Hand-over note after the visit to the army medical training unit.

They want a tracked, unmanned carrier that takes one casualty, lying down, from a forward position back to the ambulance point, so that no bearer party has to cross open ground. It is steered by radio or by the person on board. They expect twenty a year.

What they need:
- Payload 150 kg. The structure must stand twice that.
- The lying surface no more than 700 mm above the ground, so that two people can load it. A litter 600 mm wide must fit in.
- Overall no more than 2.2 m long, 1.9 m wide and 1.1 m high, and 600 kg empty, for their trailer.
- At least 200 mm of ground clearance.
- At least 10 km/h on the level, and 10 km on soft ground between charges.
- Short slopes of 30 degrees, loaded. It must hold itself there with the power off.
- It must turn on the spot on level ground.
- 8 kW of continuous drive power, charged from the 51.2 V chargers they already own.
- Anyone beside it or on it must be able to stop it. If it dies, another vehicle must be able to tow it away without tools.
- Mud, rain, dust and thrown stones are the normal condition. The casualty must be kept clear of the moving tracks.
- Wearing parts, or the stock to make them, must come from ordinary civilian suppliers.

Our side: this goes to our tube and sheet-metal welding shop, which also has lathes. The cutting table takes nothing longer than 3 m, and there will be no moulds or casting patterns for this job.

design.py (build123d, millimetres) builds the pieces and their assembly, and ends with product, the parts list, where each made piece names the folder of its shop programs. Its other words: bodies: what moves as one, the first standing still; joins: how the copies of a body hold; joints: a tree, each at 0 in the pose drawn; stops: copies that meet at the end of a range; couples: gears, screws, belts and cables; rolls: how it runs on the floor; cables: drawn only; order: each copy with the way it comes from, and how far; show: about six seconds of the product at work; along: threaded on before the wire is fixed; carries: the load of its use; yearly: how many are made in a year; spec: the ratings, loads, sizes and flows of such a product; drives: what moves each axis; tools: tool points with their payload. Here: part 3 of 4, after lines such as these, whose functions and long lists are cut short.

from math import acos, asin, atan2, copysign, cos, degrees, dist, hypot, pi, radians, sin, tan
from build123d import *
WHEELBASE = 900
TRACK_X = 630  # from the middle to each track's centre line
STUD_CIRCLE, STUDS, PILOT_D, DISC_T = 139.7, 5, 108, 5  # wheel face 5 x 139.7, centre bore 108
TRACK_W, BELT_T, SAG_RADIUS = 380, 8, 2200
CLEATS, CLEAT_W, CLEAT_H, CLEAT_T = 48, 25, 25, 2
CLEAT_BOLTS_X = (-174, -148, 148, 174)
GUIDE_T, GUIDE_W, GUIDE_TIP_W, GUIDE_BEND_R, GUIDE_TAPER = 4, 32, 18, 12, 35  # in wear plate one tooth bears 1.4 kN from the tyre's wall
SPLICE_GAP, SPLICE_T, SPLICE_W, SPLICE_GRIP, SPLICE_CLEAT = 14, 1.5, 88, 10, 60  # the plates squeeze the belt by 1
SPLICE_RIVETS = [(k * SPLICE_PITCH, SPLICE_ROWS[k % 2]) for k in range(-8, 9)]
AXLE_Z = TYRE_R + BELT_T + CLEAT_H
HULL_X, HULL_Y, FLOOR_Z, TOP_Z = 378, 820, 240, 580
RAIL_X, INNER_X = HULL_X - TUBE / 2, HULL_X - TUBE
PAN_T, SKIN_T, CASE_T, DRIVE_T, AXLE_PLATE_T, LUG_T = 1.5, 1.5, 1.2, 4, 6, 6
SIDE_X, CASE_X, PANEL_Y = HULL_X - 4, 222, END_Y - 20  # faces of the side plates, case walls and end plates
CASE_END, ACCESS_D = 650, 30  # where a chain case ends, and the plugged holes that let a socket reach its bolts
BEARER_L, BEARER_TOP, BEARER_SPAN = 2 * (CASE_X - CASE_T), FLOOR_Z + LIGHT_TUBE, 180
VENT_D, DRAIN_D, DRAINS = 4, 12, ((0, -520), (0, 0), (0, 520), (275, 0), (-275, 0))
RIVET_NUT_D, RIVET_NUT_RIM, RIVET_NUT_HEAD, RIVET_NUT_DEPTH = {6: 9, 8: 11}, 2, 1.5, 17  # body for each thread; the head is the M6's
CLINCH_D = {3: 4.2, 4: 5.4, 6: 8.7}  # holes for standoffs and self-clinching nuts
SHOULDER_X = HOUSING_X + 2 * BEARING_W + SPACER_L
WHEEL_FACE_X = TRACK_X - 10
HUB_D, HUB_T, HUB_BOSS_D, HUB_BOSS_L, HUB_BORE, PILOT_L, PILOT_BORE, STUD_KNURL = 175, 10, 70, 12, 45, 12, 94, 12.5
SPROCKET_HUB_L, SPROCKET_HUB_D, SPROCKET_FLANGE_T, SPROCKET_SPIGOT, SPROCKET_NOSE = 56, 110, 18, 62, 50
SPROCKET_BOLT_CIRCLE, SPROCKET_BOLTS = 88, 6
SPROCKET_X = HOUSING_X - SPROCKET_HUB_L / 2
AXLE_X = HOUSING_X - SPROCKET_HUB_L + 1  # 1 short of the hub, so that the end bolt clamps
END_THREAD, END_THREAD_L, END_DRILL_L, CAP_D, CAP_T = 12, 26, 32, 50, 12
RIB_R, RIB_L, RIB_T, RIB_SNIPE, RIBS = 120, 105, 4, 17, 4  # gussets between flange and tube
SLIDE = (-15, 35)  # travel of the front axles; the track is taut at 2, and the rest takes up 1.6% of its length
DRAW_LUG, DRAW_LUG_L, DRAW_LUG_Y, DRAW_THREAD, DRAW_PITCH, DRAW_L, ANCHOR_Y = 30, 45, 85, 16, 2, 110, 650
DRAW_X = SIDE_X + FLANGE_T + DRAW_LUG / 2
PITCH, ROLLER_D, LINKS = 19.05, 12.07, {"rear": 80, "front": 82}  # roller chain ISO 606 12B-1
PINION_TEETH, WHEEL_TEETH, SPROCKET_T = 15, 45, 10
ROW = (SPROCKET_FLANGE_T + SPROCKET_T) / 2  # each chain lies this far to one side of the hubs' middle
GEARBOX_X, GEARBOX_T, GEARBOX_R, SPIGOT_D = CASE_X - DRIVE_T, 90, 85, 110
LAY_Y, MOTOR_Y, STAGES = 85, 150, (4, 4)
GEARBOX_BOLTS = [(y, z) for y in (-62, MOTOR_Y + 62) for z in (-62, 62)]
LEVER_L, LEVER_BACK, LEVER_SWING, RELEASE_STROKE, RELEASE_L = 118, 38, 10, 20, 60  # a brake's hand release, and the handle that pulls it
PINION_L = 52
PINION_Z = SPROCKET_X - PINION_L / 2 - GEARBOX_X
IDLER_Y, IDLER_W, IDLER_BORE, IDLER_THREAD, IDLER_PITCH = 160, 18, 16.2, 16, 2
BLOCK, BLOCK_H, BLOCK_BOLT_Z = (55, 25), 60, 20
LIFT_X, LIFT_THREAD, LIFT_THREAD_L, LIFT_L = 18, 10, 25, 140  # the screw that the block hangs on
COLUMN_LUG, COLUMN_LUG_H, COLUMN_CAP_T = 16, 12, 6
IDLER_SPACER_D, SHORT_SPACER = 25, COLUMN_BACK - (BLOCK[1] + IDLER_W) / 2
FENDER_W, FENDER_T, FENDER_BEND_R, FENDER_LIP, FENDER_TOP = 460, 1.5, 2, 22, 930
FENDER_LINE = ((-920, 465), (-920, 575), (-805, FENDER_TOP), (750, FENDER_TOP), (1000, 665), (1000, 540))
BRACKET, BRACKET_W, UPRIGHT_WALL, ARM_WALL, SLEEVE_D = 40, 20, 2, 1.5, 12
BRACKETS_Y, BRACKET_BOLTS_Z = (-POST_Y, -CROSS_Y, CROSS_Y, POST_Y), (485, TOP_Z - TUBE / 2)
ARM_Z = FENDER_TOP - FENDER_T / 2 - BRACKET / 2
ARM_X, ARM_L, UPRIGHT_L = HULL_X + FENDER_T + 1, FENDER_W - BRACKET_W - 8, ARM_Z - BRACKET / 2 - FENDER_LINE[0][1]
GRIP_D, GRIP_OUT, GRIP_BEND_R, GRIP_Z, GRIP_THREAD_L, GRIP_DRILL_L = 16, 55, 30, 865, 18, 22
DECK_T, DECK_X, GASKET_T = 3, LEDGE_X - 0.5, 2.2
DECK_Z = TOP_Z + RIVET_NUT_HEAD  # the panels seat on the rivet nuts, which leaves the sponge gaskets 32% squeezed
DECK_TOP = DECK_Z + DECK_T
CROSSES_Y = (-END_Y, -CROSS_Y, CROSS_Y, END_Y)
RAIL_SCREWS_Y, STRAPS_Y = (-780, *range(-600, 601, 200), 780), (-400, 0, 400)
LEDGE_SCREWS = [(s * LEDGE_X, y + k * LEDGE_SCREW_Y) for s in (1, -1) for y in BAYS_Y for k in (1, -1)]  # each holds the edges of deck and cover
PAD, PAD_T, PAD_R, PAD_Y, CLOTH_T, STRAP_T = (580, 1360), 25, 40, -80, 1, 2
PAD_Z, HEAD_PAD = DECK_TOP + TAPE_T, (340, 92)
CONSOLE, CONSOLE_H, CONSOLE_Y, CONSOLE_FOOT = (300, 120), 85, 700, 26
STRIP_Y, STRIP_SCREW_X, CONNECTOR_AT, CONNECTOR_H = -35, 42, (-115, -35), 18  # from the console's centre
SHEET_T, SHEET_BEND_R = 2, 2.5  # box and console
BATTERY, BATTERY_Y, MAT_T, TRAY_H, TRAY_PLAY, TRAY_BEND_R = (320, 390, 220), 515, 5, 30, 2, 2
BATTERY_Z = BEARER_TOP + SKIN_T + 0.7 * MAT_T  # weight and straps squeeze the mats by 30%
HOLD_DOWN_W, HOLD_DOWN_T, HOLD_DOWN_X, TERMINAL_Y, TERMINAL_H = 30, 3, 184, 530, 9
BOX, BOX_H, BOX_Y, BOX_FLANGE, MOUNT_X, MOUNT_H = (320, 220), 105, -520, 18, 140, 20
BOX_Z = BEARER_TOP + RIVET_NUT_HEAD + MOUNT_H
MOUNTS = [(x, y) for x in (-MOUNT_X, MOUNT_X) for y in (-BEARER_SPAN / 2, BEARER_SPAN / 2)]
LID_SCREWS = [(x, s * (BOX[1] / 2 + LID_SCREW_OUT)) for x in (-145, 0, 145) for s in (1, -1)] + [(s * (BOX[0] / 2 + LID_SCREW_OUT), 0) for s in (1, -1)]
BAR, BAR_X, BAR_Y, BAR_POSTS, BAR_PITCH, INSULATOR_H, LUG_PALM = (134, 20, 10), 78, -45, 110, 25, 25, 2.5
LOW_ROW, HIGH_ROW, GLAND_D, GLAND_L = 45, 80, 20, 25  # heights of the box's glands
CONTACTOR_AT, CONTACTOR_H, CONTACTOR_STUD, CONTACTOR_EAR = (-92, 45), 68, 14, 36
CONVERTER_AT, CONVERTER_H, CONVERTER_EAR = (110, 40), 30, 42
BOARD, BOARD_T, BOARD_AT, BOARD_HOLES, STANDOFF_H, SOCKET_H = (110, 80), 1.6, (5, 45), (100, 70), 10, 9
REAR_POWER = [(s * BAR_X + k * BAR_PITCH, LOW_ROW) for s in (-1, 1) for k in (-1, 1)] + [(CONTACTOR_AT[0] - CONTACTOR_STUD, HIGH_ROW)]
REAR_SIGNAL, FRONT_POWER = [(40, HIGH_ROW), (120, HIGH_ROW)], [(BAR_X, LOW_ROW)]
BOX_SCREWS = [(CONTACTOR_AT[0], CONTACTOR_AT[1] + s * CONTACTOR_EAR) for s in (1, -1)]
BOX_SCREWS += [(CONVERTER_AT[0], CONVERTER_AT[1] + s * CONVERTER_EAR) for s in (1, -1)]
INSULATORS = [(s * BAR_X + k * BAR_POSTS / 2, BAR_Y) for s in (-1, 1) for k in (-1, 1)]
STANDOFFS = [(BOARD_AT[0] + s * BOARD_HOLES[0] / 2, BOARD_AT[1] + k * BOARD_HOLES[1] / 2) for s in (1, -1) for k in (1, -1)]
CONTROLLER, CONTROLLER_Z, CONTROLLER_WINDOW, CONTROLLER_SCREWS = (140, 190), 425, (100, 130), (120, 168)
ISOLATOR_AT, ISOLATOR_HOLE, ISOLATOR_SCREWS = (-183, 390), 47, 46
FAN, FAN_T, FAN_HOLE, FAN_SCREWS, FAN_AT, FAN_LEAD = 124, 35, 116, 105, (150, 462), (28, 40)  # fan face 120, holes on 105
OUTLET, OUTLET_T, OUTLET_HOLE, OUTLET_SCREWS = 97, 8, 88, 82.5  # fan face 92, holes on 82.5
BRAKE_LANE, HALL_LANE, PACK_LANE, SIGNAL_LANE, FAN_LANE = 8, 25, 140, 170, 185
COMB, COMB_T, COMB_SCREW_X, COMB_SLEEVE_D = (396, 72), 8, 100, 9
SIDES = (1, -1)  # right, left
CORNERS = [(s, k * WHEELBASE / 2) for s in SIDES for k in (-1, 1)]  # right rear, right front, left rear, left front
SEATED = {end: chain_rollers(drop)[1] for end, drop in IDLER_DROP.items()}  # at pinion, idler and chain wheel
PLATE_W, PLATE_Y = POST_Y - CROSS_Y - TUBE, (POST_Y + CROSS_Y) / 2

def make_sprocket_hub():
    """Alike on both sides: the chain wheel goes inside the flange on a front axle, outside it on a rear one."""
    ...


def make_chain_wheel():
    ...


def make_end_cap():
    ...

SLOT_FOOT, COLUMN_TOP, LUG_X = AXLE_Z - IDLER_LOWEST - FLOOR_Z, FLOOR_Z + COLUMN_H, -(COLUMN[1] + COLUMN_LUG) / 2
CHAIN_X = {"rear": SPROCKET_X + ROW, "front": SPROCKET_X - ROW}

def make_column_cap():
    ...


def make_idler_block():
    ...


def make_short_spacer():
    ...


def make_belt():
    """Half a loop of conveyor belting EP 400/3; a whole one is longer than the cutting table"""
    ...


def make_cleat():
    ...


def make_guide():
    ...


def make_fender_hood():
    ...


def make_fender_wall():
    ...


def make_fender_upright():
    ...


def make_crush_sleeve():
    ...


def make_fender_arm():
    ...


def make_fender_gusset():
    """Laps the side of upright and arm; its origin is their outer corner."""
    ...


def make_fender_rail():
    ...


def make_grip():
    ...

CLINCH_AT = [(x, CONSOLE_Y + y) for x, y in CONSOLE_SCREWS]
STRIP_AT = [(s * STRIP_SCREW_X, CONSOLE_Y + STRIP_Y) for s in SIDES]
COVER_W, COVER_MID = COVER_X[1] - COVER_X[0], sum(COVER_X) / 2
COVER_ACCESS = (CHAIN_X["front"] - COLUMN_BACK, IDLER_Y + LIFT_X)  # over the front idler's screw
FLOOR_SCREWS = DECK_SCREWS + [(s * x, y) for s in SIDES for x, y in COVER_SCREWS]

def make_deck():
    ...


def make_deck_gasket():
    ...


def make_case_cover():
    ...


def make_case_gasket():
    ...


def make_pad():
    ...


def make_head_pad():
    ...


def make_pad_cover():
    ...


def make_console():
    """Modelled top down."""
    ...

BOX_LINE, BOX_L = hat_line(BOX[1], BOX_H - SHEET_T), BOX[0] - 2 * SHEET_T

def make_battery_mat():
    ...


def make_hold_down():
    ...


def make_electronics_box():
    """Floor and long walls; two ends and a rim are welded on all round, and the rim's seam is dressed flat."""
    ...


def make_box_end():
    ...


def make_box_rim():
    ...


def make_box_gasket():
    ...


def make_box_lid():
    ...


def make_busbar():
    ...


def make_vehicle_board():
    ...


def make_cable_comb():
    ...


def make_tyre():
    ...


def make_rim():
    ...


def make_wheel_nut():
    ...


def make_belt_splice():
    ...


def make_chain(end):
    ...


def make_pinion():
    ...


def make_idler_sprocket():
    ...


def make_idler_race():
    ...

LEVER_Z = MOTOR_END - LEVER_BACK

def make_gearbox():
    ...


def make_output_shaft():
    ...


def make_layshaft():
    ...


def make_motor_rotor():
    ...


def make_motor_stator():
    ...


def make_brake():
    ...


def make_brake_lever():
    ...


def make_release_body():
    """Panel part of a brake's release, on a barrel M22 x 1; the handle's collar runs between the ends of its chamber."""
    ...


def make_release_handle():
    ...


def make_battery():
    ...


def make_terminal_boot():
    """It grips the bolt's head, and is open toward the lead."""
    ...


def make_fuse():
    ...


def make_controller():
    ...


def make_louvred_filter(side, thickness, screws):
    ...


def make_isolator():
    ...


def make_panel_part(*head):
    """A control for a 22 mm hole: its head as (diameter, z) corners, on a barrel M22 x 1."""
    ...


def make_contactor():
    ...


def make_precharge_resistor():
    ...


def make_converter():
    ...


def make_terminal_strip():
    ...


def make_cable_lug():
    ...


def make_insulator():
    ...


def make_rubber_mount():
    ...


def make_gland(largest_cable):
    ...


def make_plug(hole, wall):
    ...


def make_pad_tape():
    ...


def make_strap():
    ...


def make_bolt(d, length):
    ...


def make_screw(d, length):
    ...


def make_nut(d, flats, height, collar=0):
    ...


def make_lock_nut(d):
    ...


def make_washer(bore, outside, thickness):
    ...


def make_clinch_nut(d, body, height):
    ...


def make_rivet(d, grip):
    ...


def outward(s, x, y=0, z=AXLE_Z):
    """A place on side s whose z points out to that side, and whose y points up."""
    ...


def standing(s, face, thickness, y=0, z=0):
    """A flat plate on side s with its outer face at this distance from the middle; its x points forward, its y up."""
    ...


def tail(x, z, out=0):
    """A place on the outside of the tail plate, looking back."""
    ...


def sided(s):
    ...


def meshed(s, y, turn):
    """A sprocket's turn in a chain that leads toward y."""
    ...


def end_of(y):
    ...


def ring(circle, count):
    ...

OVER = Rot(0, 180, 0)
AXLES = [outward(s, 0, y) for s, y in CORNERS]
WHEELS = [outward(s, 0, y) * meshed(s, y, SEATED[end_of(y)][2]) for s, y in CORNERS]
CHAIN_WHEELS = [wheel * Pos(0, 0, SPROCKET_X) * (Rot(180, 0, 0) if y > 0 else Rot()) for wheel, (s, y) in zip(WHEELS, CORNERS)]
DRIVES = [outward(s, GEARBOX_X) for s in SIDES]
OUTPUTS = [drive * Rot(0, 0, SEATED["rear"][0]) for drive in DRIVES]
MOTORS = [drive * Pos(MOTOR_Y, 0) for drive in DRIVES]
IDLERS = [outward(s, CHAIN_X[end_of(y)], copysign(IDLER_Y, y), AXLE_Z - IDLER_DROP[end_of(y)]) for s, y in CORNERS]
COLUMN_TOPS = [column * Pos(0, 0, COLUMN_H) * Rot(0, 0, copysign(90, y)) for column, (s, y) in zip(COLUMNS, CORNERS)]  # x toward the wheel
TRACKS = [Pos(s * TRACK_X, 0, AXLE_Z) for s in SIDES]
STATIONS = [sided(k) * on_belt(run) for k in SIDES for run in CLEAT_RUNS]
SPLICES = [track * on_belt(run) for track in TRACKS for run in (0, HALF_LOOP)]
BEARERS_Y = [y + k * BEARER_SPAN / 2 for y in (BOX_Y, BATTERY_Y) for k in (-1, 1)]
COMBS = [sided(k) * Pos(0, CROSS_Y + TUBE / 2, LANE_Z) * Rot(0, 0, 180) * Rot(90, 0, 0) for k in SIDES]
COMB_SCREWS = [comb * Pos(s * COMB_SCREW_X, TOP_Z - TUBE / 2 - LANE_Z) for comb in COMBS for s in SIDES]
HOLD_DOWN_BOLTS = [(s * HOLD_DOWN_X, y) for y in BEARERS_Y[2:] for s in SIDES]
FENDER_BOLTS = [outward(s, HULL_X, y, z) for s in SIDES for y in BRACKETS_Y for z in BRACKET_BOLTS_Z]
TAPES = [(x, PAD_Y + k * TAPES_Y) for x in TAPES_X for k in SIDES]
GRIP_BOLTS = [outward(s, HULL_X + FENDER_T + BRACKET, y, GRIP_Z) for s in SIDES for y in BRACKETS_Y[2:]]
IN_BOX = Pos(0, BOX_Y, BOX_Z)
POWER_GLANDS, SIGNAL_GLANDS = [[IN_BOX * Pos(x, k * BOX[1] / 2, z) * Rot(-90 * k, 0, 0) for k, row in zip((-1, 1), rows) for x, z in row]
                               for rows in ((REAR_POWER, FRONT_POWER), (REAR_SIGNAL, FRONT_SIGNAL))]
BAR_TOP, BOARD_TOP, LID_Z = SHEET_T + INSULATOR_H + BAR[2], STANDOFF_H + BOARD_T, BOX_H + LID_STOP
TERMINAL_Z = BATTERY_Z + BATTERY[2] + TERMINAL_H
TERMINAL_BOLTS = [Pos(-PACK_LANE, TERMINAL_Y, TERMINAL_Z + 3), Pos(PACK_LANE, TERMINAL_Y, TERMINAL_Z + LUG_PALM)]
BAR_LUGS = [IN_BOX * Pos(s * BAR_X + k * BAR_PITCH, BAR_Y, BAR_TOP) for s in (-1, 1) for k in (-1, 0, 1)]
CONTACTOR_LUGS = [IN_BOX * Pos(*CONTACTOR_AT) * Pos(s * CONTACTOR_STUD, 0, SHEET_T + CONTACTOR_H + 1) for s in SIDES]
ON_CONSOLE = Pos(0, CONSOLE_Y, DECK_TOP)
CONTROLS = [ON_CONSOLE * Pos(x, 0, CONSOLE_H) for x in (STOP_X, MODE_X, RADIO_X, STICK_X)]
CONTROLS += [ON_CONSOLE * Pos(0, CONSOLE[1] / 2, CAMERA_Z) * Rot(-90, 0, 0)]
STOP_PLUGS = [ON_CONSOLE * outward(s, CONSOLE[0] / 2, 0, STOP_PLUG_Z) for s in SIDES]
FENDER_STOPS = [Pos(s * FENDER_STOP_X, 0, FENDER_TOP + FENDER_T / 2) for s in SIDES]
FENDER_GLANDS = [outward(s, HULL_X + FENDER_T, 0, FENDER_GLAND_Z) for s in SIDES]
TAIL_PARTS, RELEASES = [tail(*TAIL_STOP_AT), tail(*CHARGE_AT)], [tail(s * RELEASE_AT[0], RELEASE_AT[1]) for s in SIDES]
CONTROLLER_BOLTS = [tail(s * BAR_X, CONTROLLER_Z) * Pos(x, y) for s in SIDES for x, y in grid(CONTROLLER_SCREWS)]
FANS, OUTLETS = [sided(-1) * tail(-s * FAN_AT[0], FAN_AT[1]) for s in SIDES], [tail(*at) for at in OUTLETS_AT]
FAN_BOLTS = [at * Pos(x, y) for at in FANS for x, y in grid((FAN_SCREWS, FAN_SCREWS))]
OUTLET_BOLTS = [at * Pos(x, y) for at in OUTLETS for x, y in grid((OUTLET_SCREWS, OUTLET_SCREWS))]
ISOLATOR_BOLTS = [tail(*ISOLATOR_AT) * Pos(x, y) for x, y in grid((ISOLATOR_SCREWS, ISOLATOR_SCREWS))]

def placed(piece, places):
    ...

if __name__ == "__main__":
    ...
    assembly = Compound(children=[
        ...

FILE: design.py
        *placed(make_sprocket_hub(), [wheel * Pos(0, 0, SPROCKET_X) for wheel in WHEELS]),  # Sprocket hub
        *placed(make_chain_wheel(), [wheel * Pos(0, 0, SPROCKET_FLANGE_T / 2) for wheel in CHAIN_WHEELS]),  # Chain wheel
        *placed(make_bolt(10, 25), [wheel * at * Pos(0, 0, ROW + SPROCKET_T / 2) for wheel in CHAIN_WHEELS for at in ring(SPROCKET_BOLT_CIRCLE, SPROCKET_BOLTS)]),  # Sprocket bolt
        *placed(make_end_cap(), [axle * Pos(0, 0, AXLE_X - 1) * OVER for axle in AXLES] + [drive * Pos(0, 0, PINION_Z + PINION_L) for drive in DRIVES]),  # End cap
        *placed(make_bolt(END_THREAD, 30), [axle * Pos(0, 0, AXLE_X - 1 - CAP_T) * OVER for axle in AXLES] + [drive * Pos(0, 0, PINION_Z + PINION_L + CAP_T) for drive in DRIVES]),  # End bolt

        *placed(make_gearbox(), DRIVES),  # Gearbox
        *placed(make_output_shaft(), OUTPUTS),  # Output shaft
        *placed(make_layshaft(), [drive * Pos(LAY_Y, 0) for drive in DRIVES]),  # Layshaft
        *placed(make_motor_rotor(), MOTORS),  # Motor rotor
        *placed(make_motor_stator(), MOTORS),  # Motor stator
        *placed(make_brake(), MOTORS),  # Brake
        *placed(make_brake_lever(), MOTORS),  # Brake lever
        *placed(make_release_body(), RELEASES),  # Release body
        *placed(make_release_handle(), RELEASES),  # Release handle
        *placed(make_bolt(10, 25), [drive * Pos(x, y, DRIVE_T) for drive in DRIVES for x, y in GEARBOX_BOLTS]),  # Gearbox bolt
        *placed(make_pinion(), [output * Pos(0, 0, PINION_Z + PINION_L / 2) for output in OUTPUTS]),  # Pinion
        *placed(make_idler_block(), [top * Pos(0, 0, idler.position.Z - BLOCK_BOLT_Z - COLUMN_TOP) for top, idler in zip(COLUMN_TOPS, IDLERS)]),  # Idler block
        *placed(make_column_cap(), COLUMN_TOPS),  # Column cap
        *placed(make_bolt(6, 16), [top * Pos(LUG_X, 0, COLUMN_CAP_T) for top in COLUMN_TOPS]),  # Cap bolt
        *placed(make_washer(10.5, 20, 0.5), [top * Pos(LIFT_X, 0, COLUMN_CAP_T) for top in COLUMN_TOPS]),  # Lift washer
        *placed(make_bolt(LIFT_THREAD, LIFT_L), [top * Pos(LIFT_X, 0, COLUMN_CAP_T + 0.5) for top in COLUMN_TOPS]),  # Lift screw
        *placed(make_lock_nut(LIFT_THREAD), [top * Pos(LIFT_X, 0) * OVER for top in COLUMN_TOPS]),  # Lift nut
        *placed(make_idler_race(), IDLERS),  # Idler race
        *placed(make_idler_sprocket(), [idler * meshed(s, y, SEATED[end_of(y)][1]) for idler, (s, y) in zip(IDLERS, CORNERS)]),  # Idler sprocket
        *placed(make_short_spacer(), [idler * Pos(0, 0, -IDLER_W / 2 - SHORT_SPACER) for idler in IDLERS]),  # Short spacer
        *placed(make_bolt(IDLER_THREAD, 50), [idler * Pos(0, 0, IDLER_W / 2) for idler in IDLERS]),  # Idler bolt
        *placed(make_chain("rear"), [outward(s, CHAIN_X["rear"]) * (OVER if s > 0 else Rot()) for s in SIDES]),  # Rear chain
        *placed(make_chain("front"), [outward(s, CHAIN_X["front"]) * (Rot() if s > 0 else OVER) for s in SIDES]),  # Front chain

        *placed(make_rim(), [wheel * Pos(0, 0, TRACK_X) for wheel in WHEELS]),  # Rim
        *placed(make_tyre(), [wheel * Pos(0, 0, TRACK_X) for wheel in WHEELS]),  # Tyre
        *placed(make_wheel_nut(), [wheel * at * Pos(0, 0, WHEEL_FACE_X + DISC_T) for wheel in WHEELS for at in ring(STUD_CIRCLE, STUDS)]),  # Wheel nut
        *placed(make_belt(), [track * sided(k) for track in TRACKS for k in SIDES]),  # Belt
        *placed(make_belt_splice(), SPLICES),  # Belt splice
        *placed(make_rivet(5, SPLICE_GRIP), [at * Pos(x, k * y, SPLICE_GRIP / 2) for at in SPLICES for x, y in SPLICE_RIVETS for k in SIDES]),  # Splice rivet
        *placed(make_cleat(), [track * at * OVER * Pos(0, 0, BELT_T / 2) for track in TRACKS for at in STATIONS]),  # Cleat
        *placed(make_guide(), [track * sided(s) * at * Pos(0, 0, BELT_T / 2) * sided(k) for track in TRACKS for s in SIDES for at, k in zip(STATIONS, [1] * (CLEATS // 2) + [-1] * (CLEATS // 2))]),  # Guide
        *placed(make_bolt(8, 25), [track * at * OVER * Pos(x, 0, BELT_T / 2 + CLEAT_T) for track in TRACKS for at in STATIONS for x in CLEAT_BOLTS_X]),  # Cleat bolt
        *placed(make_lock_nut(8), [track * at * Pos(x, 0, BELT_T / 2 + GUIDE_T) for track in TRACKS for at in STATIONS for x in CLEAT_BOLTS_X]),  # Cleat nut

        *placed(make_fender_wall(), [standing(s, HULL_X + FENDER_T, FENDER_T) for s in SIDES]),  # Fender wall
        *placed(make_fender_hood(), [Pos(s * (HULL_X - FENDER_T + FENDER_W / 2), 0, 0) for s in SIDES]),  # Fender hood
        *placed(make_fender_upright(), [Pos(s * (HULL_X + FENDER_T + BRACKET / 2), y, FENDER_LINE[0][1]) for s in SIDES for y in BRACKETS_Y]),  # Fender upright
        *placed(make_crush_sleeve(), [outward(s, HULL_X + FENDER_T, y, z) for s in SIDES for y in BRACKETS_Y for z in (*BRACKET_BOLTS_Z, GRIP_Z)]),  # Crush sleeve
        *placed(make_fender_arm(), [Pos(s * ARM_X, y, ARM_Z) * sided(s) for s in SIDES for y in BRACKETS_Y]),  # Fender arm
        *placed(make_fender_gusset(), [Pos(0, y, ARM_Z + BRACKET / 2) * sided(s) * Pos(HULL_X + FENDER_T, BRACKET_W / 2) * Rot(-90, 0, 0) for s in SIDES for y in BRACKETS_Y]),  # Fender gusset
        *placed(make_fender_rail(), [Pos(s * (ARM_X + ARM_L + BRACKET_W / 2), (FENDER_LINE[2][0] + FENDER_LINE[3][0]) / 2, ARM_Z + (BRACKET - BRACKET_W) / 2) for s in SIDES]),  # Fender rail
        *placed(make_washer(8.4, 16, 1.6), [at * Pos(0, 0, FENDER_T + BRACKET) for at in FENDER_BOLTS]),  # Fender washer
        *placed(make_bolt(8, 55), [at * Pos(0, 0, FENDER_T + BRACKET + 1.6) for at in FENDER_BOLTS]),  # Fender bolt
        *placed(make_grip(), [outward(s, HULL_X, PLATE_Y, GRIP_Z) * OVER for s in SIDES]),  # Grip
        *placed(make_washer(8.4, 16, 1.6), GRIP_BOLTS),  # Grip washer
        *placed(make_bolt(8, 55), [at * Pos(0, 0, 1.6) for at in GRIP_BOLTS]),  # Grip bolt

        *placed(make_battery_mat(), [Pos(0, y, BEARER_TOP + SKIN_T) for y in BEARERS_Y[2:]]),  # Battery mat
        Pos(0, BATTERY_Y, BATTERY_Z) * make_battery(),  # Battery-1
        *placed(make_hold_down(), [Pos(0, y, BATTERY_Z + BATTERY[2] + HOLD_DOWN_T) * OVER for y in BEARERS_Y[2:]]),  # Hold down
        *placed(make_bolt(6, 16), [Pos(x, y, BEARER_TOP + RIVET_NUT_HEAD + HOLD_DOWN_T) for x, y in HOLD_DOWN_BOLTS]),  # Hold down bolt
        Pos(-PACK_LANE, TERMINAL_Y, TERMINAL_Z) * make_fuse(),  # Fuse-1
        Pos(PACK_LANE, TERMINAL_Y, TERMINAL_Z) * make_cable_lug(),  # Terminal lug-1
        *placed(make_bolt(8, 16), TERMINAL_BOLTS),  # Terminal bolt
        *placed(make_terminal_boot(), TERMINAL_BOLTS),  # Terminal boot
        *placed(make_cable_comb(), [comb * Pos(0, 0, RIVET_NUT_HEAD) for comb in COMBS]),  # Cable comb
        *placed(make_washer(6.4, COMB_SLEEVE_D, COMB_T), [at * Pos(0, 0, RIVET_NUT_HEAD) for at in COMB_SCREWS]),  # Comb sleeve
        *placed(make_washer(6.4, 12, 1.6), [at * Pos(0, 0, RIVET_NUT_HEAD + COMB_T) for at in COMB_SCREWS]),  # Comb washer
        *placed(make_screw(6, 20), [at * Pos(0, 0, RIVET_NUT_HEAD + COMB_T + 1.6) for at in COMB_SCREWS]),  # Comb screw
        *placed(make_controller(), [tail(s * BAR_X, CONTROLLER_Z) for s in SIDES]),  # Motor controller
        *placed(make_bolt(6, 16), [at * Pos(0, 0, 6) for at in CONTROLLER_BOLTS]),  # Controller bolt
        *placed(make_lock_nut(6), [at * Pos(0, 0, -SKIN_T) * OVER for at in CONTROLLER_BOLTS]),  # Controller nut
        tail(*ISOLATOR_AT) * make_isolator(),  # Isolator-1
        *placed(make_screw(4, 12), [at * Pos(0, 0, 5) for at in ISOLATOR_BOLTS]),  # Isolator screw
        *placed(make_lock_nut(4), [at * Pos(0, 0, -SKIN_T) * OVER for at in ISOLATOR_BOLTS]),  # Isolator nut
        *placed(make_clinch_nut(4, 7.9, 2), [at * Pos(0, 0, -SKIN_T) * OVER for at in OUTLET_BOLTS + FAN_BOLTS]),  # Vent clinch nut
        *placed(make_louvred_filter(FAN, FAN_T, FAN_SCREWS), FANS),  # Fan
        *placed(make_screw(4, 40), [at * Pos(0, 0, FAN_T) for at in FAN_BOLTS]),  # Fan screw
        *placed(make_louvred_filter(OUTLET, OUTLET_T, OUTLET_SCREWS), OUTLETS),  # Air outlet
        *placed(make_screw(4, 12), [at * Pos(0, 0, OUTLET_T) for at in OUTLET_BOLTS]),  # Outlet screw
        *placed(make_panel_part((30, 0), (30, 10), (20, 10), (20, 16), (40, 18), (40, 26), (28, 31), (0, 32)), [CONTROLS[0], TAIL_PARTS[0], *FENDER_STOPS]),  # Stop button
        TAIL_PARTS[1] * make_panel_part((34, 0), (34, 4), (30, 4), (30, 20), (0, 22)),  # Charge socket-1
        CONTROLS[1] * make_panel_part((30, 0), (30, 10), (16, 12), (14, 28), (0, 28)),  # Mode switch-1
        CONTROLS[2] * make_panel_part((70, 0), (70, 14), (56, 26), (0, 30)),  # Radio-1
        CONTROLS[3] * make_panel_part((46, 0), (46, 6), (30, 16), (36, 20), (14, 28), (12, 34), (30, 40), (32, 54), (20, 61), (0, 62)),  # Joystick-1
        CONTROLS[4] * make_panel_part((32, 0), (32, 22), (26, 22), (24, 18), (0, 20)),  # Camera-1
        *placed(make_nut(22, 27, 6), [at * Pos(0, 0, -SHEET_T) * OVER for at in CONTROLS] + [at * Pos(0, 0, -SKIN_T) * OVER for at in TAIL_PARTS + RELEASES] + [at * Pos(0, 0, -SHEET_T) * OVER for at in STOP_PLUGS] + [at * Pos(0, 0, -FENDER_T) * OVER for at in FENDER_STOPS]),  # Panel nut
        *placed(make_panel_part((30, 0), (30, 4), (22, 4), (22, CONNECTOR_H), (0, CONNECTOR_H)), STOP_PLUGS),  # Stop connector

        *placed(make_rubber_mount(), [IN_BOX * Pos(x, y, -MOUNT_H) for x, y in MOUNTS]),  # Rubber mount
        IN_BOX * make_electronics_box(),  # Electronics box-1
        *placed(make_box_end(), [outward(s, BOX_L / 2, BOX_Y, BOX_Z) for s in SIDES]),  # Box end
        IN_BOX * Pos(0, 0, BOX_H - SHEET_T) * make_box_rim(),  # Box rim-1
        *placed(make_screw(6, 10), [IN_BOX * Pos(x, y, SHEET_T) for x, y in MOUNTS]),  # Mount screw
        *placed(make_clinch_nut(4, 7.9, 2), [IN_BOX * Pos(x, y, 0) * OVER for x, y in BOX_SCREWS] + [IN_BOX * Pos(x, y, BOX_H) for x, y in LID_SCREWS]),  # Box clinch nut
        *placed(make_washer(3, CLINCH_D[3], STANDOFF_H), [IN_BOX * Pos(x, y) for x, y in STANDOFFS]),  # Standoff
        *placed(make_gland(14), POWER_GLANDS),  # Power gland
        *placed(make_gland(8), SIGNAL_GLANDS + FENDER_GLANDS),  # Signal gland
        *placed(make_nut(GLAND_D, 24, 5), [at * Pos(0, 0, -SHEET_T) * OVER for at in POWER_GLANDS + SIGNAL_GLANDS] + [at * Pos(0, 0, -FENDER_T) * OVER for at in FENDER_GLANDS]),  # Gland nut
        *placed(make_insulator(), [IN_BOX * Pos(x, y, SHEET_T) for x, y in INSULATORS]),  # Insulator
        *placed(make_screw(6, 12), [IN_BOX * Pos(x, y) * OVER for x, y in INSULATORS]),  # Insulator screw
        *placed(make_busbar(), [IN_BOX * Pos(s * BAR_X, BAR_Y, BAR_TOP - BAR[2]) for s in (-1, 1)]),  # Busbar
        *placed(make_screw(6, 20), [IN_BOX * Pos(x, y, BAR_TOP) for x, y in INSULATORS]),  # Busbar screw
        *placed(make_cable_lug(), BAR_LUGS),  # Busbar lug
        *placed(make_bolt(8, 12), [at * Pos(0, 0, LUG_PALM) for at in BAR_LUGS]),  # Busbar bolt

        IN_BOX * Pos(*CONTACTOR_AT, SHEET_T) * make_contactor(),  # Contactor-1
        IN_BOX * Pos(*CONTACTOR_AT, SHEET_T + CONTACTOR_H) * make_precharge_resistor(),  # Precharge resistor-1
        *placed(make_cable_lug(), CONTACTOR_LUGS),  # Contactor lug
        *placed(make_lock_nut(8), [at * Pos(0, 0, LUG_PALM) for at in CONTACTOR_LUGS]),  # Contactor nut
        IN_BOX * Pos(*CONVERTER_AT, SHEET_T) * make_converter(),  # Converter-1
        *placed(make_screw(4, 10), [IN_BOX * Pos(x, y, SHEET_T + 4) for x, y in BOX_SCREWS]),  # Box screw
        IN_BOX * Pos(*BOARD_AT, STANDOFF_H) * make_vehicle_board(),  # Vehicle board-1
        *placed(make_screw(3, 6), [IN_BOX * Pos(x, y, BOARD_TOP) for x, y in STANDOFFS]),  # Board screw
        IN_BOX * Pos(0, 0, BOX_H) * make_box_gasket(),  # Box gasket-1
        IN_BOX * Pos(0, 0, LID_Z) * make_box_lid(),  # Box lid-1
        *placed(make_screw(4, 6), [IN_BOX * Pos(x, y, LID_Z + SHEET_T) for x, y in LID_SCREWS]),  # Lid screw

        Pos(0, 0, TOP_Z) * make_deck_gasket(),  # Deck gasket-1
        Pos(0, 0, DECK_Z) * make_deck(),  # Deck-1
        *placed(make_case_gasket(), [sided(s) * Pos(COVER_MID, 0, TOP_Z) for s in SIDES]),  # Case gasket
        *placed(make_case_cover(), [Pos(0, 0, DECK_Z + DECK_T / 2) * Rot(0, 90 - 90 * s, 0) * Pos(COVER_MID, 0, -DECK_T / 2) for s in SIDES]),  # Case cover
        *placed(make_plug(ACCESS_D, DECK_T), [Pos(s * COVER_ACCESS[0], COVER_ACCESS[1], DECK_TOP) * OVER for s in SIDES]),  # Cover plug
        *placed(make_screw(6, 16), [Pos(x, y, DECK_TOP) for x, y in FLOOR_SCREWS if y not in STRAPS_Y]),  # Deck screw
        *placed(make_washer(6.4, 18, 1.6), [Pos(x, y, DECK_TOP) for x, y in LEDGE_SCREWS]),  # Ledge washer
        *placed(make_screw(6, 16), [Pos(x, y, DECK_TOP + 1.6) for x, y in LEDGE_SCREWS]),  # Ledge screw
        *placed(make_clinch_nut(6, 11, 4), [Pos(x, y, DECK_Z) * OVER for x, y in CLINCH_AT]),  # Console clinch nut
        *placed(make_clinch_nut(4, 7.9, 2), [Pos(x, y, DECK_Z) * OVER for x, y in STRIP_AT]),  # Strip clinch nut
        ON_CONSOLE * Pos(*CONNECTOR_AT) * make_panel_part((30, 0), (30, 4), (22, 4), (22, CONNECTOR_H), (0, CONNECTOR_H)),  # Deck connector-1
        ON_CONSOLE * Pos(*CONNECTOR_AT, -DECK_T) * OVER * make_nut(22, 27, 6),  # Connector nut-1
        ON_CONSOLE * Pos(0, STRIP_Y) * make_terminal_strip(),  # Terminal strip-1
        *placed(make_screw(4, 10), [Pos(x, y, DECK_TOP + 4) for x, y in STRIP_AT]),  # Strip screw
        ON_CONSOLE * Pos(0, 0, CONSOLE_H) * OVER * make_console(),  # Console-1
        *placed(make_screw(6, 12), [Pos(x, y, DECK_TOP + SHEET_T) for x, y in CLINCH_AT]),  # Console screw
        ON_CONSOLE * Pos(0, -CONSOLE[1] / 2, HEAD_PAD[1] / 2) * Rot(90, 0, 0) * make_head_pad(),  # Head pad-1
        *placed(make_pad_tape(), [Pos(x, y, DECK_TOP) for x, y in TAPES]),  # Pad tape
        Pos(0, PAD_Y, PAD_Z) * make_pad(),  # Pad-1
        Pos(0, PAD_Y, PAD_Z) * make_pad_cover(),  # Pad cover-1
        *placed(make_strap(), [Pos(0, y, DECK_TOP) for y in STRAPS_Y]),  # Strap
        *placed(make_screw(6, 20), [Pos(s * RAIL_X, y, DECK_TOP + STRAP_T) for y in STRAPS_Y for s in SIDES]),  # Strap screw
    ])

# ---------------------------------------------------------------- the product
UP, DOWN, AHEAD, BACK = (0, 0, 1), (0, 0, -1), (0, 1, 0), (0, -1, 0)
SIDE_NAMES = ("right", "left")
CORNER_NAMES = [f"{side} {end}" for side in SIDE_NAMES for end in ("rear", "front")]
STEEL, STRONG_STEEL, ALUMINIUM = "mild steel S235", "structural steel S355", "aluminium 5052-H32"
BLACK, GREEN, ZINC = "#17191b paint", "#5f8659 paint", "zinc steel"
GEARMOTOR = ("brake gearmotor: fan-cooled brushless motor 48 V 4 kW 4000 rpm, 25 N m peak, with Hall sensors and thermistor, helical gearbox 16:1 with splined shaft, "
             "spring brake 16 N m 12 V 25 W with hand release and release switch")
RELEASE = "ratcheting T-handle pull control with Bowden cable, 22 mm, stroke 20, turn to free"
WHEEL = "steel wheel 15 x 7J, 5 x 139.7, with tyre 30 x 9.5 R15"
BEARING = "sealed ball bearing 6208-2RS C3, 40 x 80 x 18"
IDLER = "idler sprocket 12B-1, 15 teeth, with sealed double-row ball bearing, bore 16.2"


def copies(name, count=1, lot=0):
    """The names of one lot of a piece's copies."""
    return [f"{name}-{lot * count + k + 1}" for k in range(count)]


def one(name, k=0):
    return f"{name}-{k + 1}"


def made(material, finish, *names):
    return {name: {"folder": name.lower().replace(" ", "_"), "material": material, "finish": finish} for name in names}


def bought(what, material, finish, grams, *threads):
    return {"bought": what, "material": material, "finish": finish, "grams": grams, **({"threads": list(threads)} if threads else {})}


def standard(what, *names):
    return {name: {"bought": what, "finish": ZINC} for name in names}


def thread(male, d, pitch, start, end, at=(0, 0)):
    return {"male": male, "d": d, "pitch": pitch, "from": [*at, start], "to": [*at, end]}


def put(names, way=UP, travel=400):
    return {"put": [names] if isinstance(names, str) else names, "from": list(way), "travel": travel}


def steer(names, *moves):
    return {"put": [names] if isinstance(names, str) else names, "path": [list(move) for move in moves]}


def group(name, first, *steps):
    return {"group": name, "steps": [{"put": [first] if isinstance(first, str) else first}, *steps]}


BARREL = thread(True, 22, 1, 0, -14)
PIECES = {
    **made(STEEL, BLACK, "Bottom rail", "Top rail", "Bottom cross member", "Top cross member", "Post", "Ledge", "Bearer", "Belly pan",
           "Side skin", "Case wall", "Case end", "Nose plate", "Tail plate", "Battery tray", "Hold down", "Draw lug", "Rail boss", "Nut keeper", "Column lug"),
    **made(STRONG_STEEL, BLACK, "Rear axle plate", "Front axle plate", "Side plate", "Drive plate", "Idler column", "Rear idler web", "Front idler web",
           "Tow eye", "Anchor lug", "Anchor gusset", "Bearing tube", "Axle flange", "Flange gusset", "Wheel hub"),
    **made(STRONG_STEEL, ZINC, "Nut bar", "End cap", "Column cap", "Cleat"),
    **made(STEEL, ZINC, "Bearing spacer", "Short spacer", "Idler block"),
    **made("steel C45", BLACK, "Stub axle"),
    **made("steel C45", "blackened steel", "Sprocket hub"),
    **made("wear steel 450 HB", "blackened steel", "Chain wheel"),
    **made("wear steel 450 HB", BLACK, "Guide"),
    **made(STRONG_STEEL, GREEN, "Fender upright", "Fender arm", "Fender gusset"),
    **made(STEEL, GREEN, "Fender rail", "Crush sleeve"),
    **made(STEEL, BLACK, "Grip"),
    **made("aluminium 6061-T6", GREEN, "Deck", "Case cover"),
    **made(ALUMINIUM, GREEN, "Fender hood", "Fender wall", "Console"),
    **made(ALUMINIUM, "aluminium", "Electronics box", "Box end", "Box rim", "Box lid"),
    **made("rubber NR", "black rubber", "Belt"),
    **made("foam", "black rubber", "Deck gasket", "Case gasket", "Box gasket", "Battery mat"),  # closed-cell EPDM sponge
    **made("foam", "dark grey plastic", "Pad", "Head pad"),
    **made("fabric", "#3d4530 plastic", "Pad cover"),
    **made("PP", "black plastic", "Cable comb"),
    **made("copper", "copper", "Busbar"),
    **made("FR4", "green plastic", "Vehicle board"),
    "Tyre": bought(WHEEL, "rubber", "black rubber", 13000),
    "Rim": bought(WHEEL, "steel", BLACK, 9000),
    "Wheel stud": bought("knurled wheel stud M12x1.5", "steel", ZINC, 40, thread(True, 12, 1.5, HUB_T - 1, HUB_T + 24)),
    "Wheel nut": bought("wheel nut M12x1.5 with 60 degree seat", "steel", ZINC, 25, thread(False, 12, 1.5, -3, 15)),
    "Outer ring": bought(BEARING, "steel", "steel", 240),
    "Inner ring": bought(BEARING, "steel", "steel", 130),
    "Shaft seal": bought("radial shaft seal 50 x 80 x 10 NBR", "rubber NBR", "black rubber", 40),
    "Circlip": {**bought("internal circlip DIN 472 80 x 2.5", "spring steel", "blackened steel", 22), "flexible": True},
    "Gearbox": bought(GEARMOTOR, "aluminium", "aluminium", 4200, *[thread(False, 10, 1.5, 0, -24, at) for at in GEARBOX_BOLTS]),
    "Output shaft": bought(GEARMOTOR, "steel", "steel", 3200, thread(False, END_THREAD, 1.75, PINION_Z + PINION_L - 1, PINION_Z + PINION_L - 1 - END_THREAD_L)),
    "Layshaft": bought(GEARMOTOR, "steel", "steel", 1100),
    "Motor rotor": bought(GEARMOTOR, "steel", "steel", 2750),
    "Motor stator": bought(GEARMOTOR, "aluminium", "aluminium", 5350),
    "Brake": bought(GEARMOTOR, "steel", "blackened steel", 2890),
    "Brake lever": bought(GEARMOTOR, "steel", ZINC, 110),
    "Release body": bought(RELEASE, "steel", ZINC, 125, BARREL),
    "Release handle": bought(RELEASE, "steel", "#a3261d plastic", 70),
    "Pinion": bought("double sprocket 12B-1, 2 x 15 hardened teeth, splined bore JIS D 2001 39 x 24 x 1.5", "steel", "blackened steel", 1250),
    "Idler sprocket": bought(IDLER, "steel", "blackened steel", 420),
    "Idler race": bought(IDLER, "steel", "steel", 50),
    **{f"{end.title()} chain": bought(f"roller chain 12B-1 with sealing rings, {links} links with joining link", "steel", "steel", 22 * links) for end, links in LINKS.items()},
    "Belt splice": bought("hinged plate fastener for 8 mm conveyor belt, with retained pin", "steel", ZINC, 950),
    "Tube cap": bought("ribbed end plug for square tube 50 x 2", "LDPE", "black plastic", 12),
    **{name: bought("knurled closed-end rivet nut M6", "steel", ZINC, 6, thread(False, 6, 1, RIVET_NUT_HEAD, -RIVET_NUT_DEPTH))
       for name in ("Deck rivet nut", "Ledge rivet nut", "Bearer rivet nut", "Comb rivet nut")},
    "Fender rivet nut": bought("knurled closed-end rivet nut M8, low head", "steel", ZINC, 9, thread(False, 8, 1.25, FENDER_T, -RIVET_NUT_DEPTH)),
    "Battery": bought("LiFePO4 battery 51.2 V 100 Ah, 200 A continuous, 300 A peak, with BMS protection, thermistors and two handles", "ABS", "dark grey plastic", 43000,
                      *[thread(False, 8, 1.25, BATTERY[2] + TERMINAL_H, BATTERY[2] + TERMINAL_H - 18, (s * PACK_LANE, TERMINAL_Y - BATTERY_Y)) for s in SIDES]),
    "Fuse": bought("battery terminal fuse 300 A 80 V with holder", "copper", "red plastic", 80),
    "Terminal boot": bought("insulating boot for an M8 battery terminal", "rubber EPDM", "black rubber", 10),
    "Isolator": bought("battery isolator switch 300 A 60 V, sealed", "PA6-GF30", "black plastic", 220),
    "Contactor": bought("sealed contactor 500 A, coil 12 V 2 W", "PA6-GF30", "black plastic", 430,
                        *[thread(True, 8, 1.25, CONTACTOR_H, CONTACTOR_H + 16, (s * CONTACTOR_STUD, 0)) for s in SIDES]),
    "Precharge resistor": bought("precharge resistor 1 kohm 10 W with ring lugs", "ceramic", "white plastic", 20),
    "Converter": bought("DC-DC converter 48 V to 12 V 15 A with fused input lead, potted", "aluminium", "aluminium", 300),
    "Motor controller": bought("brushless motor controller 48 V 100 A continuous, 300 A peak, with CAN and 12 V logic supply, IP67, with flange seal", "aluminium", "aluminium", 1900),
    "Stop button": bought("latching emergency stop button, 22 mm, 10 A, IP67", "PA6", "#a3261d plastic", 50, BARREL),
    "Mode switch": bought("rotary selector switch, 22 mm, IP67", "PA6", "black plastic", 35, BARREL),
    "Joystick": bought("low two-axis Hall joystick 5 V with hold-to-run button, 22 mm", "PA6", "black plastic", 180, BARREL),
    "Radio": bought("control and video radio link 12 V 4 W in a puck antenna", "ASA", "black plastic", 140, BARREL),
    "Camera": bought("driving camera 12 V 1 W, IP67", "aluminium", "black plastic", 50, BARREL),
    "Charge socket": bought("two-pole charging socket 60 V 30 A with cap, IP67", "PA6", "black plastic", 50, BARREL),
    **{name: bought("panel nut M22x1", "PA6", "black plastic", 3, thread(False, 22, 1, 0, 6)) for name in ("Panel nut", "Connector nut")},
    "Terminal strip": bought("sealed terminal strip, 14 ways, 10 A, IP67", "PA6", "grey plastic", 35),
    "Insulator": bought("busbar insulator 25 high, M6", "bakelite", "red plastic", 22, thread(False, 6, 1, 0, 11.5), thread(False, 6, 1, INSULATOR_H, INSULATOR_H - 11.5)),
    "Rubber mount": bought("vibration mount 20 x 20, M6 stud and insert", "steel", "black rubber", 20, thread(True, 6, 1, 0, -14), thread(False, 6, 1, MOUNT_H, MOUNT_H - 12)),  # rubber between steel ends
    **{name: bought(f"cable gland M20x1.5 for {span} mm, IP68", "PA6", "black plastic", 10, thread(True, GLAND_D, 1.5, 0, -9))
       for name, span in (("Power gland", "9 to 14"), ("Signal gland", "4 to 8"))},
    "Gland nut": bought("gland locknut M20x1.5", "PA6", "black plastic", 2, thread(False, GLAND_D, 1.5, 0, 5)),
    "Deck connector": bought("keyed 12-pole panel connector with plug, 22 mm, 5 A, IP67", "PA6", "black plastic", 45, BARREL),
    "Stop connector": bought("two-pole panel connector with plug, 22 mm, 10 A, IP67", "PA6", "black plastic", 40, BARREL),
    **{name: bought("tubular cable lug M8", "copper", "copper", 5) for name in ("Busbar lug", "Contactor lug", "Terminal lug")},
    "Fan": bought("filter fan 120 mm, 12 V 12 W, IP55, with louvred guard and seal", "PA6", "black plastic", 300),
    "Air outlet": bought("louvred outlet filter 92 mm, IP55, with seal", "PA6", "black plastic", 45),
    "Ledge washer": bought("large washer ISO 7093, 6.4 x 18 x 1.6", "steel", ZINC, 3),
    "Drain plug": bought("blanking grommet for a 12 mm hole", "rubber EPDM", "black rubber", 1),
    **{name: bought(f"blanking grommet for a 30 mm hole in {wall:g} mm sheet", "rubber EPDM", "black rubber", 5)
       for name, wall in (("Side plug", SKIN_T), ("Wall plug", CASE_T), ("Cover plug", DECK_T))},
    "Pad tape": bought("self-adhesive hook-and-loop tape, both halves, 38 x 340", "fabric", "black plastic", 10),
    "Comb sleeve": bought("spacer sleeve 6.4 x 9 x 8", "steel", ZINC, 2),
    "Strap": bought("stretcher restraint strap, 50 mm webbing with buckle and end plates", "fabric", "#23261f plastic", 180),
    **standard("ISO4017 M16x50", "Idler bolt"),
    **standard("ISO4017 M16x110", "Draw screw"),
    **standard("ISO4035 M16", "Draw nut"),
    **standard("ISO4017 M12x30", "Flange bolt", "End bolt"),
    **standard("ISO4017 M10x140", "Lift screw"),
    **standard("ISO4017 M10x25", "Sprocket bolt", "Gearbox bolt"),
    **standard("ISO4017 M8x55", "Fender bolt", "Grip bolt"),
    **standard("ISO4017 M8x25", "Cleat bolt"),
    **standard("ISO4017 M8x16", "Terminal bolt"),
    **standard("ISO4017 M8x12", "Busbar bolt"),
    **standard("ISO4017 M6x16", "Hold down bolt", "Controller bolt", "Cap bolt"),
    **standard("ISO7040 M10", "Lift nut"),
    **standard("ISO7040 M8", "Cleat nut", "Contactor nut"),
    **standard("ISO7040 M6", "Controller nut"),
    **standard("ISO10511 M4", "Isolator nut"),
    **standard("ISO7089 M12", "Flange washer"),
    **standard("DIN137 M10", "Lift washer"),
    **standard("ISO7089 M8", "Fender washer", "Grip washer"),
    **standard("ISO7089 M6", "Comb washer"),
    **standard("ISO7380 M6x20", "Comb screw", "Strap screw", "Busbar screw"),
    **standard("ISO7380 M6x16", "Deck screw", "Ledge screw"),
    **standard("ISO7380 M6x12", "Console screw", "Insulator screw"),
    **standard("ISO7380 M6x10", "Mount screw"),
    **standard("ISO7380 M4x40", "Fan screw"),
    **standard("ISO7380 M4x12", "Isolator screw", "Outlet screw"),
    **standard("ISO7380 M4x10", "Box screw", "Strip screw"),
    **standard("ISO7380 M4x6", "Lid screw"),
    **standard("ISO7045 M3x6", "Board screw"),
    **standard("RIVET 5x10", "Splice rivet"),
    **standard("CLINCH M6", "Console clinch nut"),
    **standard("CLINCH M4", "Box clinch nut", "Strip clinch nut", "Vent clinch nut"),
    **standard("STANDOFF M3x10", "Standoff"),
}

# ---- joins; steel is MIG welded, all round on the hull; aluminium is TIG welded; the fenders' skins are bonded to their frames with polyurethane
JOINS = []


def join(how, piece, *others):
    JOINS.extend([piece, other, how] for other in others)


join("weld", "Belly pan-1", *copies("Bottom rail", 2), *copies("Bottom cross member", 2), *copies("Drive plate", 2), *copies("Case wall", 4), *copies("Bearer", 4),
     *copies("Case end", 4), *copies("Idler column", 4))
join("weld", "Battery tray-1", *copies("Bearer", 2, 1))
join("weld", "Nose plate-1", "Bottom cross member-1", "Top cross member-4", "Post-10", "Post-12")
join("weld", "Tail plate-1", "Bottom cross member-2", "Top cross member-1", "Post-9", "Post-11")
for i in (0, 1):
    between = [*copies("Post", 4, i), *copies("Post", 2, 4 + i), one("Rear axle plate", i), one("Front axle plate", i), one("Side plate", i), *copies("Side skin", 2, i)]
    join("weld", one("Bottom rail", i), *between, *copies("Bottom cross member", 2))
    join("weld", one("Top rail", i), *between, *copies("Top cross member", 4), *copies("Rail boss", 4, i))
    join("weld", one("Tow eye", i), one("Bottom cross member", i), one("Top cross member", 3 - 3 * i))
    join("weld", one("Anchor lug", i), one("Post", 4 * i + 3), *copies("Anchor gusset", 2, i))
    join("weld", one("Post", 4 * i + 3), *copies("Anchor gusset", 2, i))
    join("weld", one("Draw lug", i), one("Axle flange", 2 * i + 1))
    join("weld", one("Drive plate", i), *copies("Case wall", 2, i), *copies("Rear idler web", 2, i), *copies("Front idler web", 2, i))
    for k, end in enumerate(("Rear", "Front")):
        join("weld", one("Case wall", 2 * i + k), one("Case end", 2 * i + k), one("Top cross member", 1 + k), *copies("Bearer", 2, k))
        join("weld", one("Case end", 2 * i + k), one("Post", 4 * i + 3 * k))
        join("weld", one("Idler column", 2 * i + k), one("Column lug", 2 * i + k), *copies(f"{end} idler web", 2, i))
        join("weld", one(f"{end} axle plate", i), *copies("Nut keeper", 2, 2 * i + k))
        join("weld", one("Side skin", 2 * i + k), one("Post", 4 * i + 3 * k), one("Post", 8 + 2 * i + k))
    for k, wall in enumerate((one("Case wall", 2 * i), one("Drive plate", i), one("Case wall", 2 * i + 1))):
        join("weld", one("Ledge", 3 * i + k), wall, one("Top cross member", k), one("Top cross member", k + 1))
    for k, plate in enumerate(("Rear axle plate", "Side plate", "Front axle plate")):
        join("weld", one(plate, i), one("Post", 4 * i + k), one("Post", 4 * i + k + 1))
    join("weld", one("Fender wall", i), one("Fender hood", i))
    join("glue", one("Fender wall", i), *copies("Fender upright", 4, i))
    join("glue", one("Fender hood", i), one("Fender rail", i), *copies("Fender arm", 4, i))
    for k in range(4 * i, 4 * i + 4):
        join("weld", one("Fender arm", k), one("Fender upright", k), one("Fender gusset", k), one("Fender rail", i))
        join("weld", one("Fender upright", k), one("Fender gusset", k), *copies("Crush sleeve", 3, k))
        join("crimp", one("Post", k), one("Fender rivet nut", k))
    for k in (0, 1):
        join("press", one(("Bottom rail", "Top rail")[k], i), one("Tube cap", 2 * i + k), one("Tube cap", 4 + 2 * i + k))
    join("press", one("Terminal bolt", i), one("Terminal boot", i))
    join("crimp", one("Top cross member", 2 - i), *copies("Comb rivet nut", 2, i))
for k, (x, y) in enumerate(FLOOR_SCREWS):
    join("crimp", one("Top cross member", CROSSES_Y.index(y)) if y in CROSSES_Y else one("Top rail", x < 0), one("Deck rivet nut", k))
for k in range(len(LEDGE_SCREWS)):
    join("crimp", one("Ledge", k // 2), one("Ledge rivet nut", k))
for k, y in enumerate([BOX_Y + y for _, y in MOUNTS] + [y for _, y in HOLD_DOWN_BOLTS]):
    join("crimp", one("Bearer", BEARERS_Y.index(y)), one("Bearer rivet nut", k))
for i in range(4):
    join("weld", one("Bearing tube", i), one("Axle flange", i), *copies("Flange gusset", RIBS, i))
    join("weld", one("Axle flange", i), *copies("Flange gusset", RIBS, i))
    join("weld", one("Stub axle", i), one("Wheel hub", i))
    join("press", one("Bearing tube", i), *copies("Outer ring", 2, i), one("Shaft seal", i))
    join("press", one("Stub axle", i), *copies("Inner ring", 2, i))
    join("press", one("Wheel hub", i), *copies("Wheel stud", STUDS, i))
join("weld", "Electronics box-1", *copies("Box end", 2), "Box rim-1")
join("weld", "Box rim-1", *copies("Box end", 2))
join("press", "Electronics box-1", *copies("Box clinch nut", 4), *copies("Standoff", 4))
join("press", "Box rim-1", *copies("Box clinch nut", 12)[4:])
join("press", "Tail plate-1", *copies("Vent clinch nut", 16))
join("press", "Nose plate-1", *copies("Vent clinch nut", 8, 2))
join("press", "Deck-1", *copies("Console clinch nut", 4), *copies("Strip clinch nut", 2))
join("glue", "Battery tray-1", *copies("Battery mat", 2))
join("glue", "Pad-1", "Pad cover-1")
join("glue", "Console-1", "Head pad-1")
for k, (x, y) in enumerate(TAPES):
    join("glue", one("Pad tape", k), "Pad-1", "Deck-1" if abs(x) < DECK_X else one("Case cover", x < 0))

# ---- bodies and joints; a wheel's positive turn drives forward
BODIES, JOINTS, COUPLES, STOPS = {"frame": ["Belly pan-1"]}, [], [], []


def hinge(name, on, at, members, axis=(-1, 0, 0), **more):
    BODIES[name] = members
    JOINTS.append({"name": name, "type": "hinge", "on": on, "moves": name, "at": list(at), "axis": list(axis), **more})


for i, (s, side) in enumerate(zip(SIDES, SIDE_NAMES)):
    front, carrier = 2 * i + 1, f"{side} carrier"
    BODIES[carrier] = [one("Bearing tube", front), one("Axle flange", front), one("Draw lug", i), one("Shaft seal", front), *copies("Outer ring", 2, front),
                       one("Circlip", front), *copies("Flange gusset", RIBS, front), *copies("Nut bar", 2, front), *copies("Flange washer", 4, front), *copies("Flange bolt", 4, front)]
    JOINTS.append({"name": f"{side} tension", "type": "slide", "on": "frame", "moves": carrier, "at": [s * SIDE_X, WHEELBASE / 2, AXLE_Z], "axis": list(AHEAD),
                   "range": list(SLIDE), "holds_by": [one("Axle flange", front), one("Front axle plate", i)]})
    STOPS += [{"joint": f"{side} tension", "at": end, "between": [one("Bearing tube", front), one("Front axle plate", i)]} for end in SLIDE]
    hinge(f"{side} draw screw", "frame", (s * DRAW_X, ANCHOR_Y, AXLE_Z), [one("Draw screw", i), *copies("Draw nut", 2, i)], BACK,
          range=[end * 360 / DRAW_PITCH for end in SLIDE])
    COUPLES.append({"follows": f"{side} tension", "drive": f"{side} draw screw", "ratio": DRAW_PITCH / 360, "between": [one("Draw lug", i), one("Draw screw", i)]})
    hinge(f"{side} pinion", "frame", (s * GEARBOX_X, 0, AXLE_Z), [one("Output shaft", i), one("Pinion", i), one("End cap", 4 + i), one("End bolt", 4 + i)])
    hinge(f"{side} layshaft", "frame", (s * (GEARBOX_X - GEARBOX_T / 2), s * LAY_Y, AXLE_Z), [one("Layshaft", i)])
    hinge(f"{side} motor", "frame", (s * (GEARBOX_X - GEARBOX_T), s * MOTOR_Y, AXLE_Z), [one("Motor rotor", i)])
    hinge(f"{side} brake lever", "frame", (s * (GEARBOX_X + LEVER_Z), s * MOTOR_Y, AXLE_Z), [one("Brake lever", i)], (0, -s, 0), range=[0, LEVER_SWING])
    BODIES[f"{side} release"], pull = [one("Release handle", i)], [one("Release handle", i), one("Release body", i)]
    JOINTS.append({"name": f"{side} release", "type": "slide", "on": "frame", "moves": f"{side} release", "at": list(RELEASES[i].position), "axis": list(BACK),
                   "range": [0, RELEASE_STROKE], "holds_by": pull})
    STOPS += [{"joint": f"{side} release", "at": end, "between": pull} for end in (0, RELEASE_STROKE)]
    chains = one("Rear chain", i), one("Front chain", i)
    for k in (2 * i, front):
        y, name = CORNERS[k][1], CORNER_NAMES[k]
        hinge(f"{name} wheel", carrier if y > 0 else "frame", (s * SHOULDER_X, y, AXLE_Z),
              [*[one(piece, k) for piece in ("Stub axle", "Wheel hub", "Bearing spacer", "Sprocket hub", "Chain wheel", "End cap", "End bolt", "Rim", "Tyre")],
               *copies("Inner ring", 2, k), *copies("Wheel stud", STUDS, k), *copies("Wheel nut", STUDS, k), *copies("Sprocket bolt", SPROCKET_BOLTS, k)])
        hinge(f"{name} idler", "frame", IDLERS[k].position, [one("Idler sprocket", k)])
    COUPLES += [
        {"follows": f"{side} pinion", "drive": f"{side} rear wheel", "ratio": WHEEL_TEETH / PINION_TEETH, "between": [one("Pinion", i), one("Chain wheel", 2 * i)], "belt": chains[0]},
        {"follows": f"{side} front wheel", "drive": f"{side} pinion", "ratio": PINION_TEETH / WHEEL_TEETH, "between": [one("Chain wheel", front), one("Pinion", i)], "belt": chains[1]},
        *[{"follows": f"{CORNER_NAMES[k]} idler", "drive": f"{side} pinion", "between": [one("Idler sprocket", k), one("Pinion", i)], "belt": chains[k % 2], "crossed": True} for k in (2 * i, front)],
        {"follows": f"{side} layshaft", "drive": f"{side} pinion", "ratio": -STAGES[0], "between": [one("Layshaft", i), one("Output shaft", i)], "unit": True},
        {"follows": f"{side} motor", "drive": f"{side} layshaft", "ratio": -STAGES[1], "between": [one("Motor rotor", i), one("Layshaft", i)], "unit": True},
        {"follows": f"{side} brake lever", "drive": f"{side} release", "ratio": LEVER_SWING / RELEASE_STROKE, "cable": True}]

# ---- order of assembly
# Bolts in tapped holes are set with threadlocker. Torques: idler bolts 150, flange and end bolts 80, sprocket bolts 45 N m.
# To tension a track: let the tyres down to 0.7 bar, lower the front idler through the plug in the case cover, ease the flange bolts a quarter turn,
#   draw the axle until the top run is straight, torque the bolts with a ring spanner, raise the idler, and inflate, which gives the pretension.
GLAND_NUTS = copies("Gland nut", len(POWER_GLANDS + SIGNAL_GLANDS))


def by_wall(power, signal):
    """Those of the box's rear wall, and those of its front wall."""
    return power[:len(REAR_POWER)] + signal[:len(REAR_SIGNAL)], power[len(REAR_POWER):] + signal[len(REAR_SIGNAL):]


WELDING = [put(copies("Bottom rail", 2)), put(copies("Bottom cross member", 2)), put(copies("Post", 12)),
           put([*copies("Rear axle plate", 2), *copies("Front axle plate", 2), *copies("Side plate", 2), *copies("Side skin", 4)]),
           *[put(copies("Nut keeper", 4, i), (-s, 0, 0), 100) for i, s in enumerate(SIDES)],
           group("tail", "Tail plate-1", put(copies("Vent clinch nut", 16), AHEAD)), group("nose", "Nose plate-1", put(copies("Vent clinch nut", 8, 2), BACK)),
           put("@tail"), put("@nose")]
for i, (s, side) in enumerate(zip(SIDES, SIDE_NAMES)):
    out = (s, 0, 0)
    WELDING += [group(f"{side} rail", one("Top rail", i), put(copies("Rail boss", 4, i), out)), put(f"@{side} rail"),
                group(f"{side} seat", one("Drive plate", i), put([*copies("Rear idler web", 2, i), *copies("Front idler web", 2, i)], out),
                      put(copies("Idler column", 2, i), out), put(copies("Column lug", 2, i))), put(f"@{side} seat"),
                put(one("Anchor lug", i), out), put(copies("Anchor gusset", 2, i), out)]
WELDING += [put(copies("Case wall", 4)), put(copies("Case end", 4)), put(copies("Bearer", 4)), put("Battery tray-1"),
            put(copies("Top cross member", 4)), put(copies("Ledge", 6)), put("Tow eye-1", AHEAD), put("Tow eye-2", BACK)]
ORDER = [group("frame", "Belly pan-1", *WELDING), {"put": ["@frame"]},
         put(copies("Tube cap", 4), AHEAD), put(copies("Tube cap", 4, 1), BACK), put(copies("Drain plug", len(DRAINS)), DOWN, 100),
         put(copies("Deck rivet nut", len(FLOOR_SCREWS))), put(copies("Ledge rivet nut", len(LEDGE_SCREWS))), put(copies("Bearer rivet nut", 8))]
for i, (s, side) in enumerate(zip(SIDES, SIDE_NAMES)):
    out = (s, 0, 0)
    ORDER += [put(copies("Fender rivet nut", 4, i), out), steer(copies("Comb rivet nut", 2, i), (0, s * 40, 0), (0, 0, 200)),
              group(f"{side} drive", [one(piece, i) for piece in ("Gearbox", "Output shaft", "Layshaft", "Motor rotor", "Motor stator", "Brake", "Brake lever")],
                    put(one("Pinion", i), out), put(one("End cap", 4 + i), out), put(one("End bolt", 4 + i), out)),
              steer(f"@{side} drive", (-s * 137, 0, 0), (0, 0, 133), (-s * 6, 0, 0), (0, 0, 300)), put(copies("Gearbox bolt", 4, i), out), put(copies("Side plug", 4, i), out)]
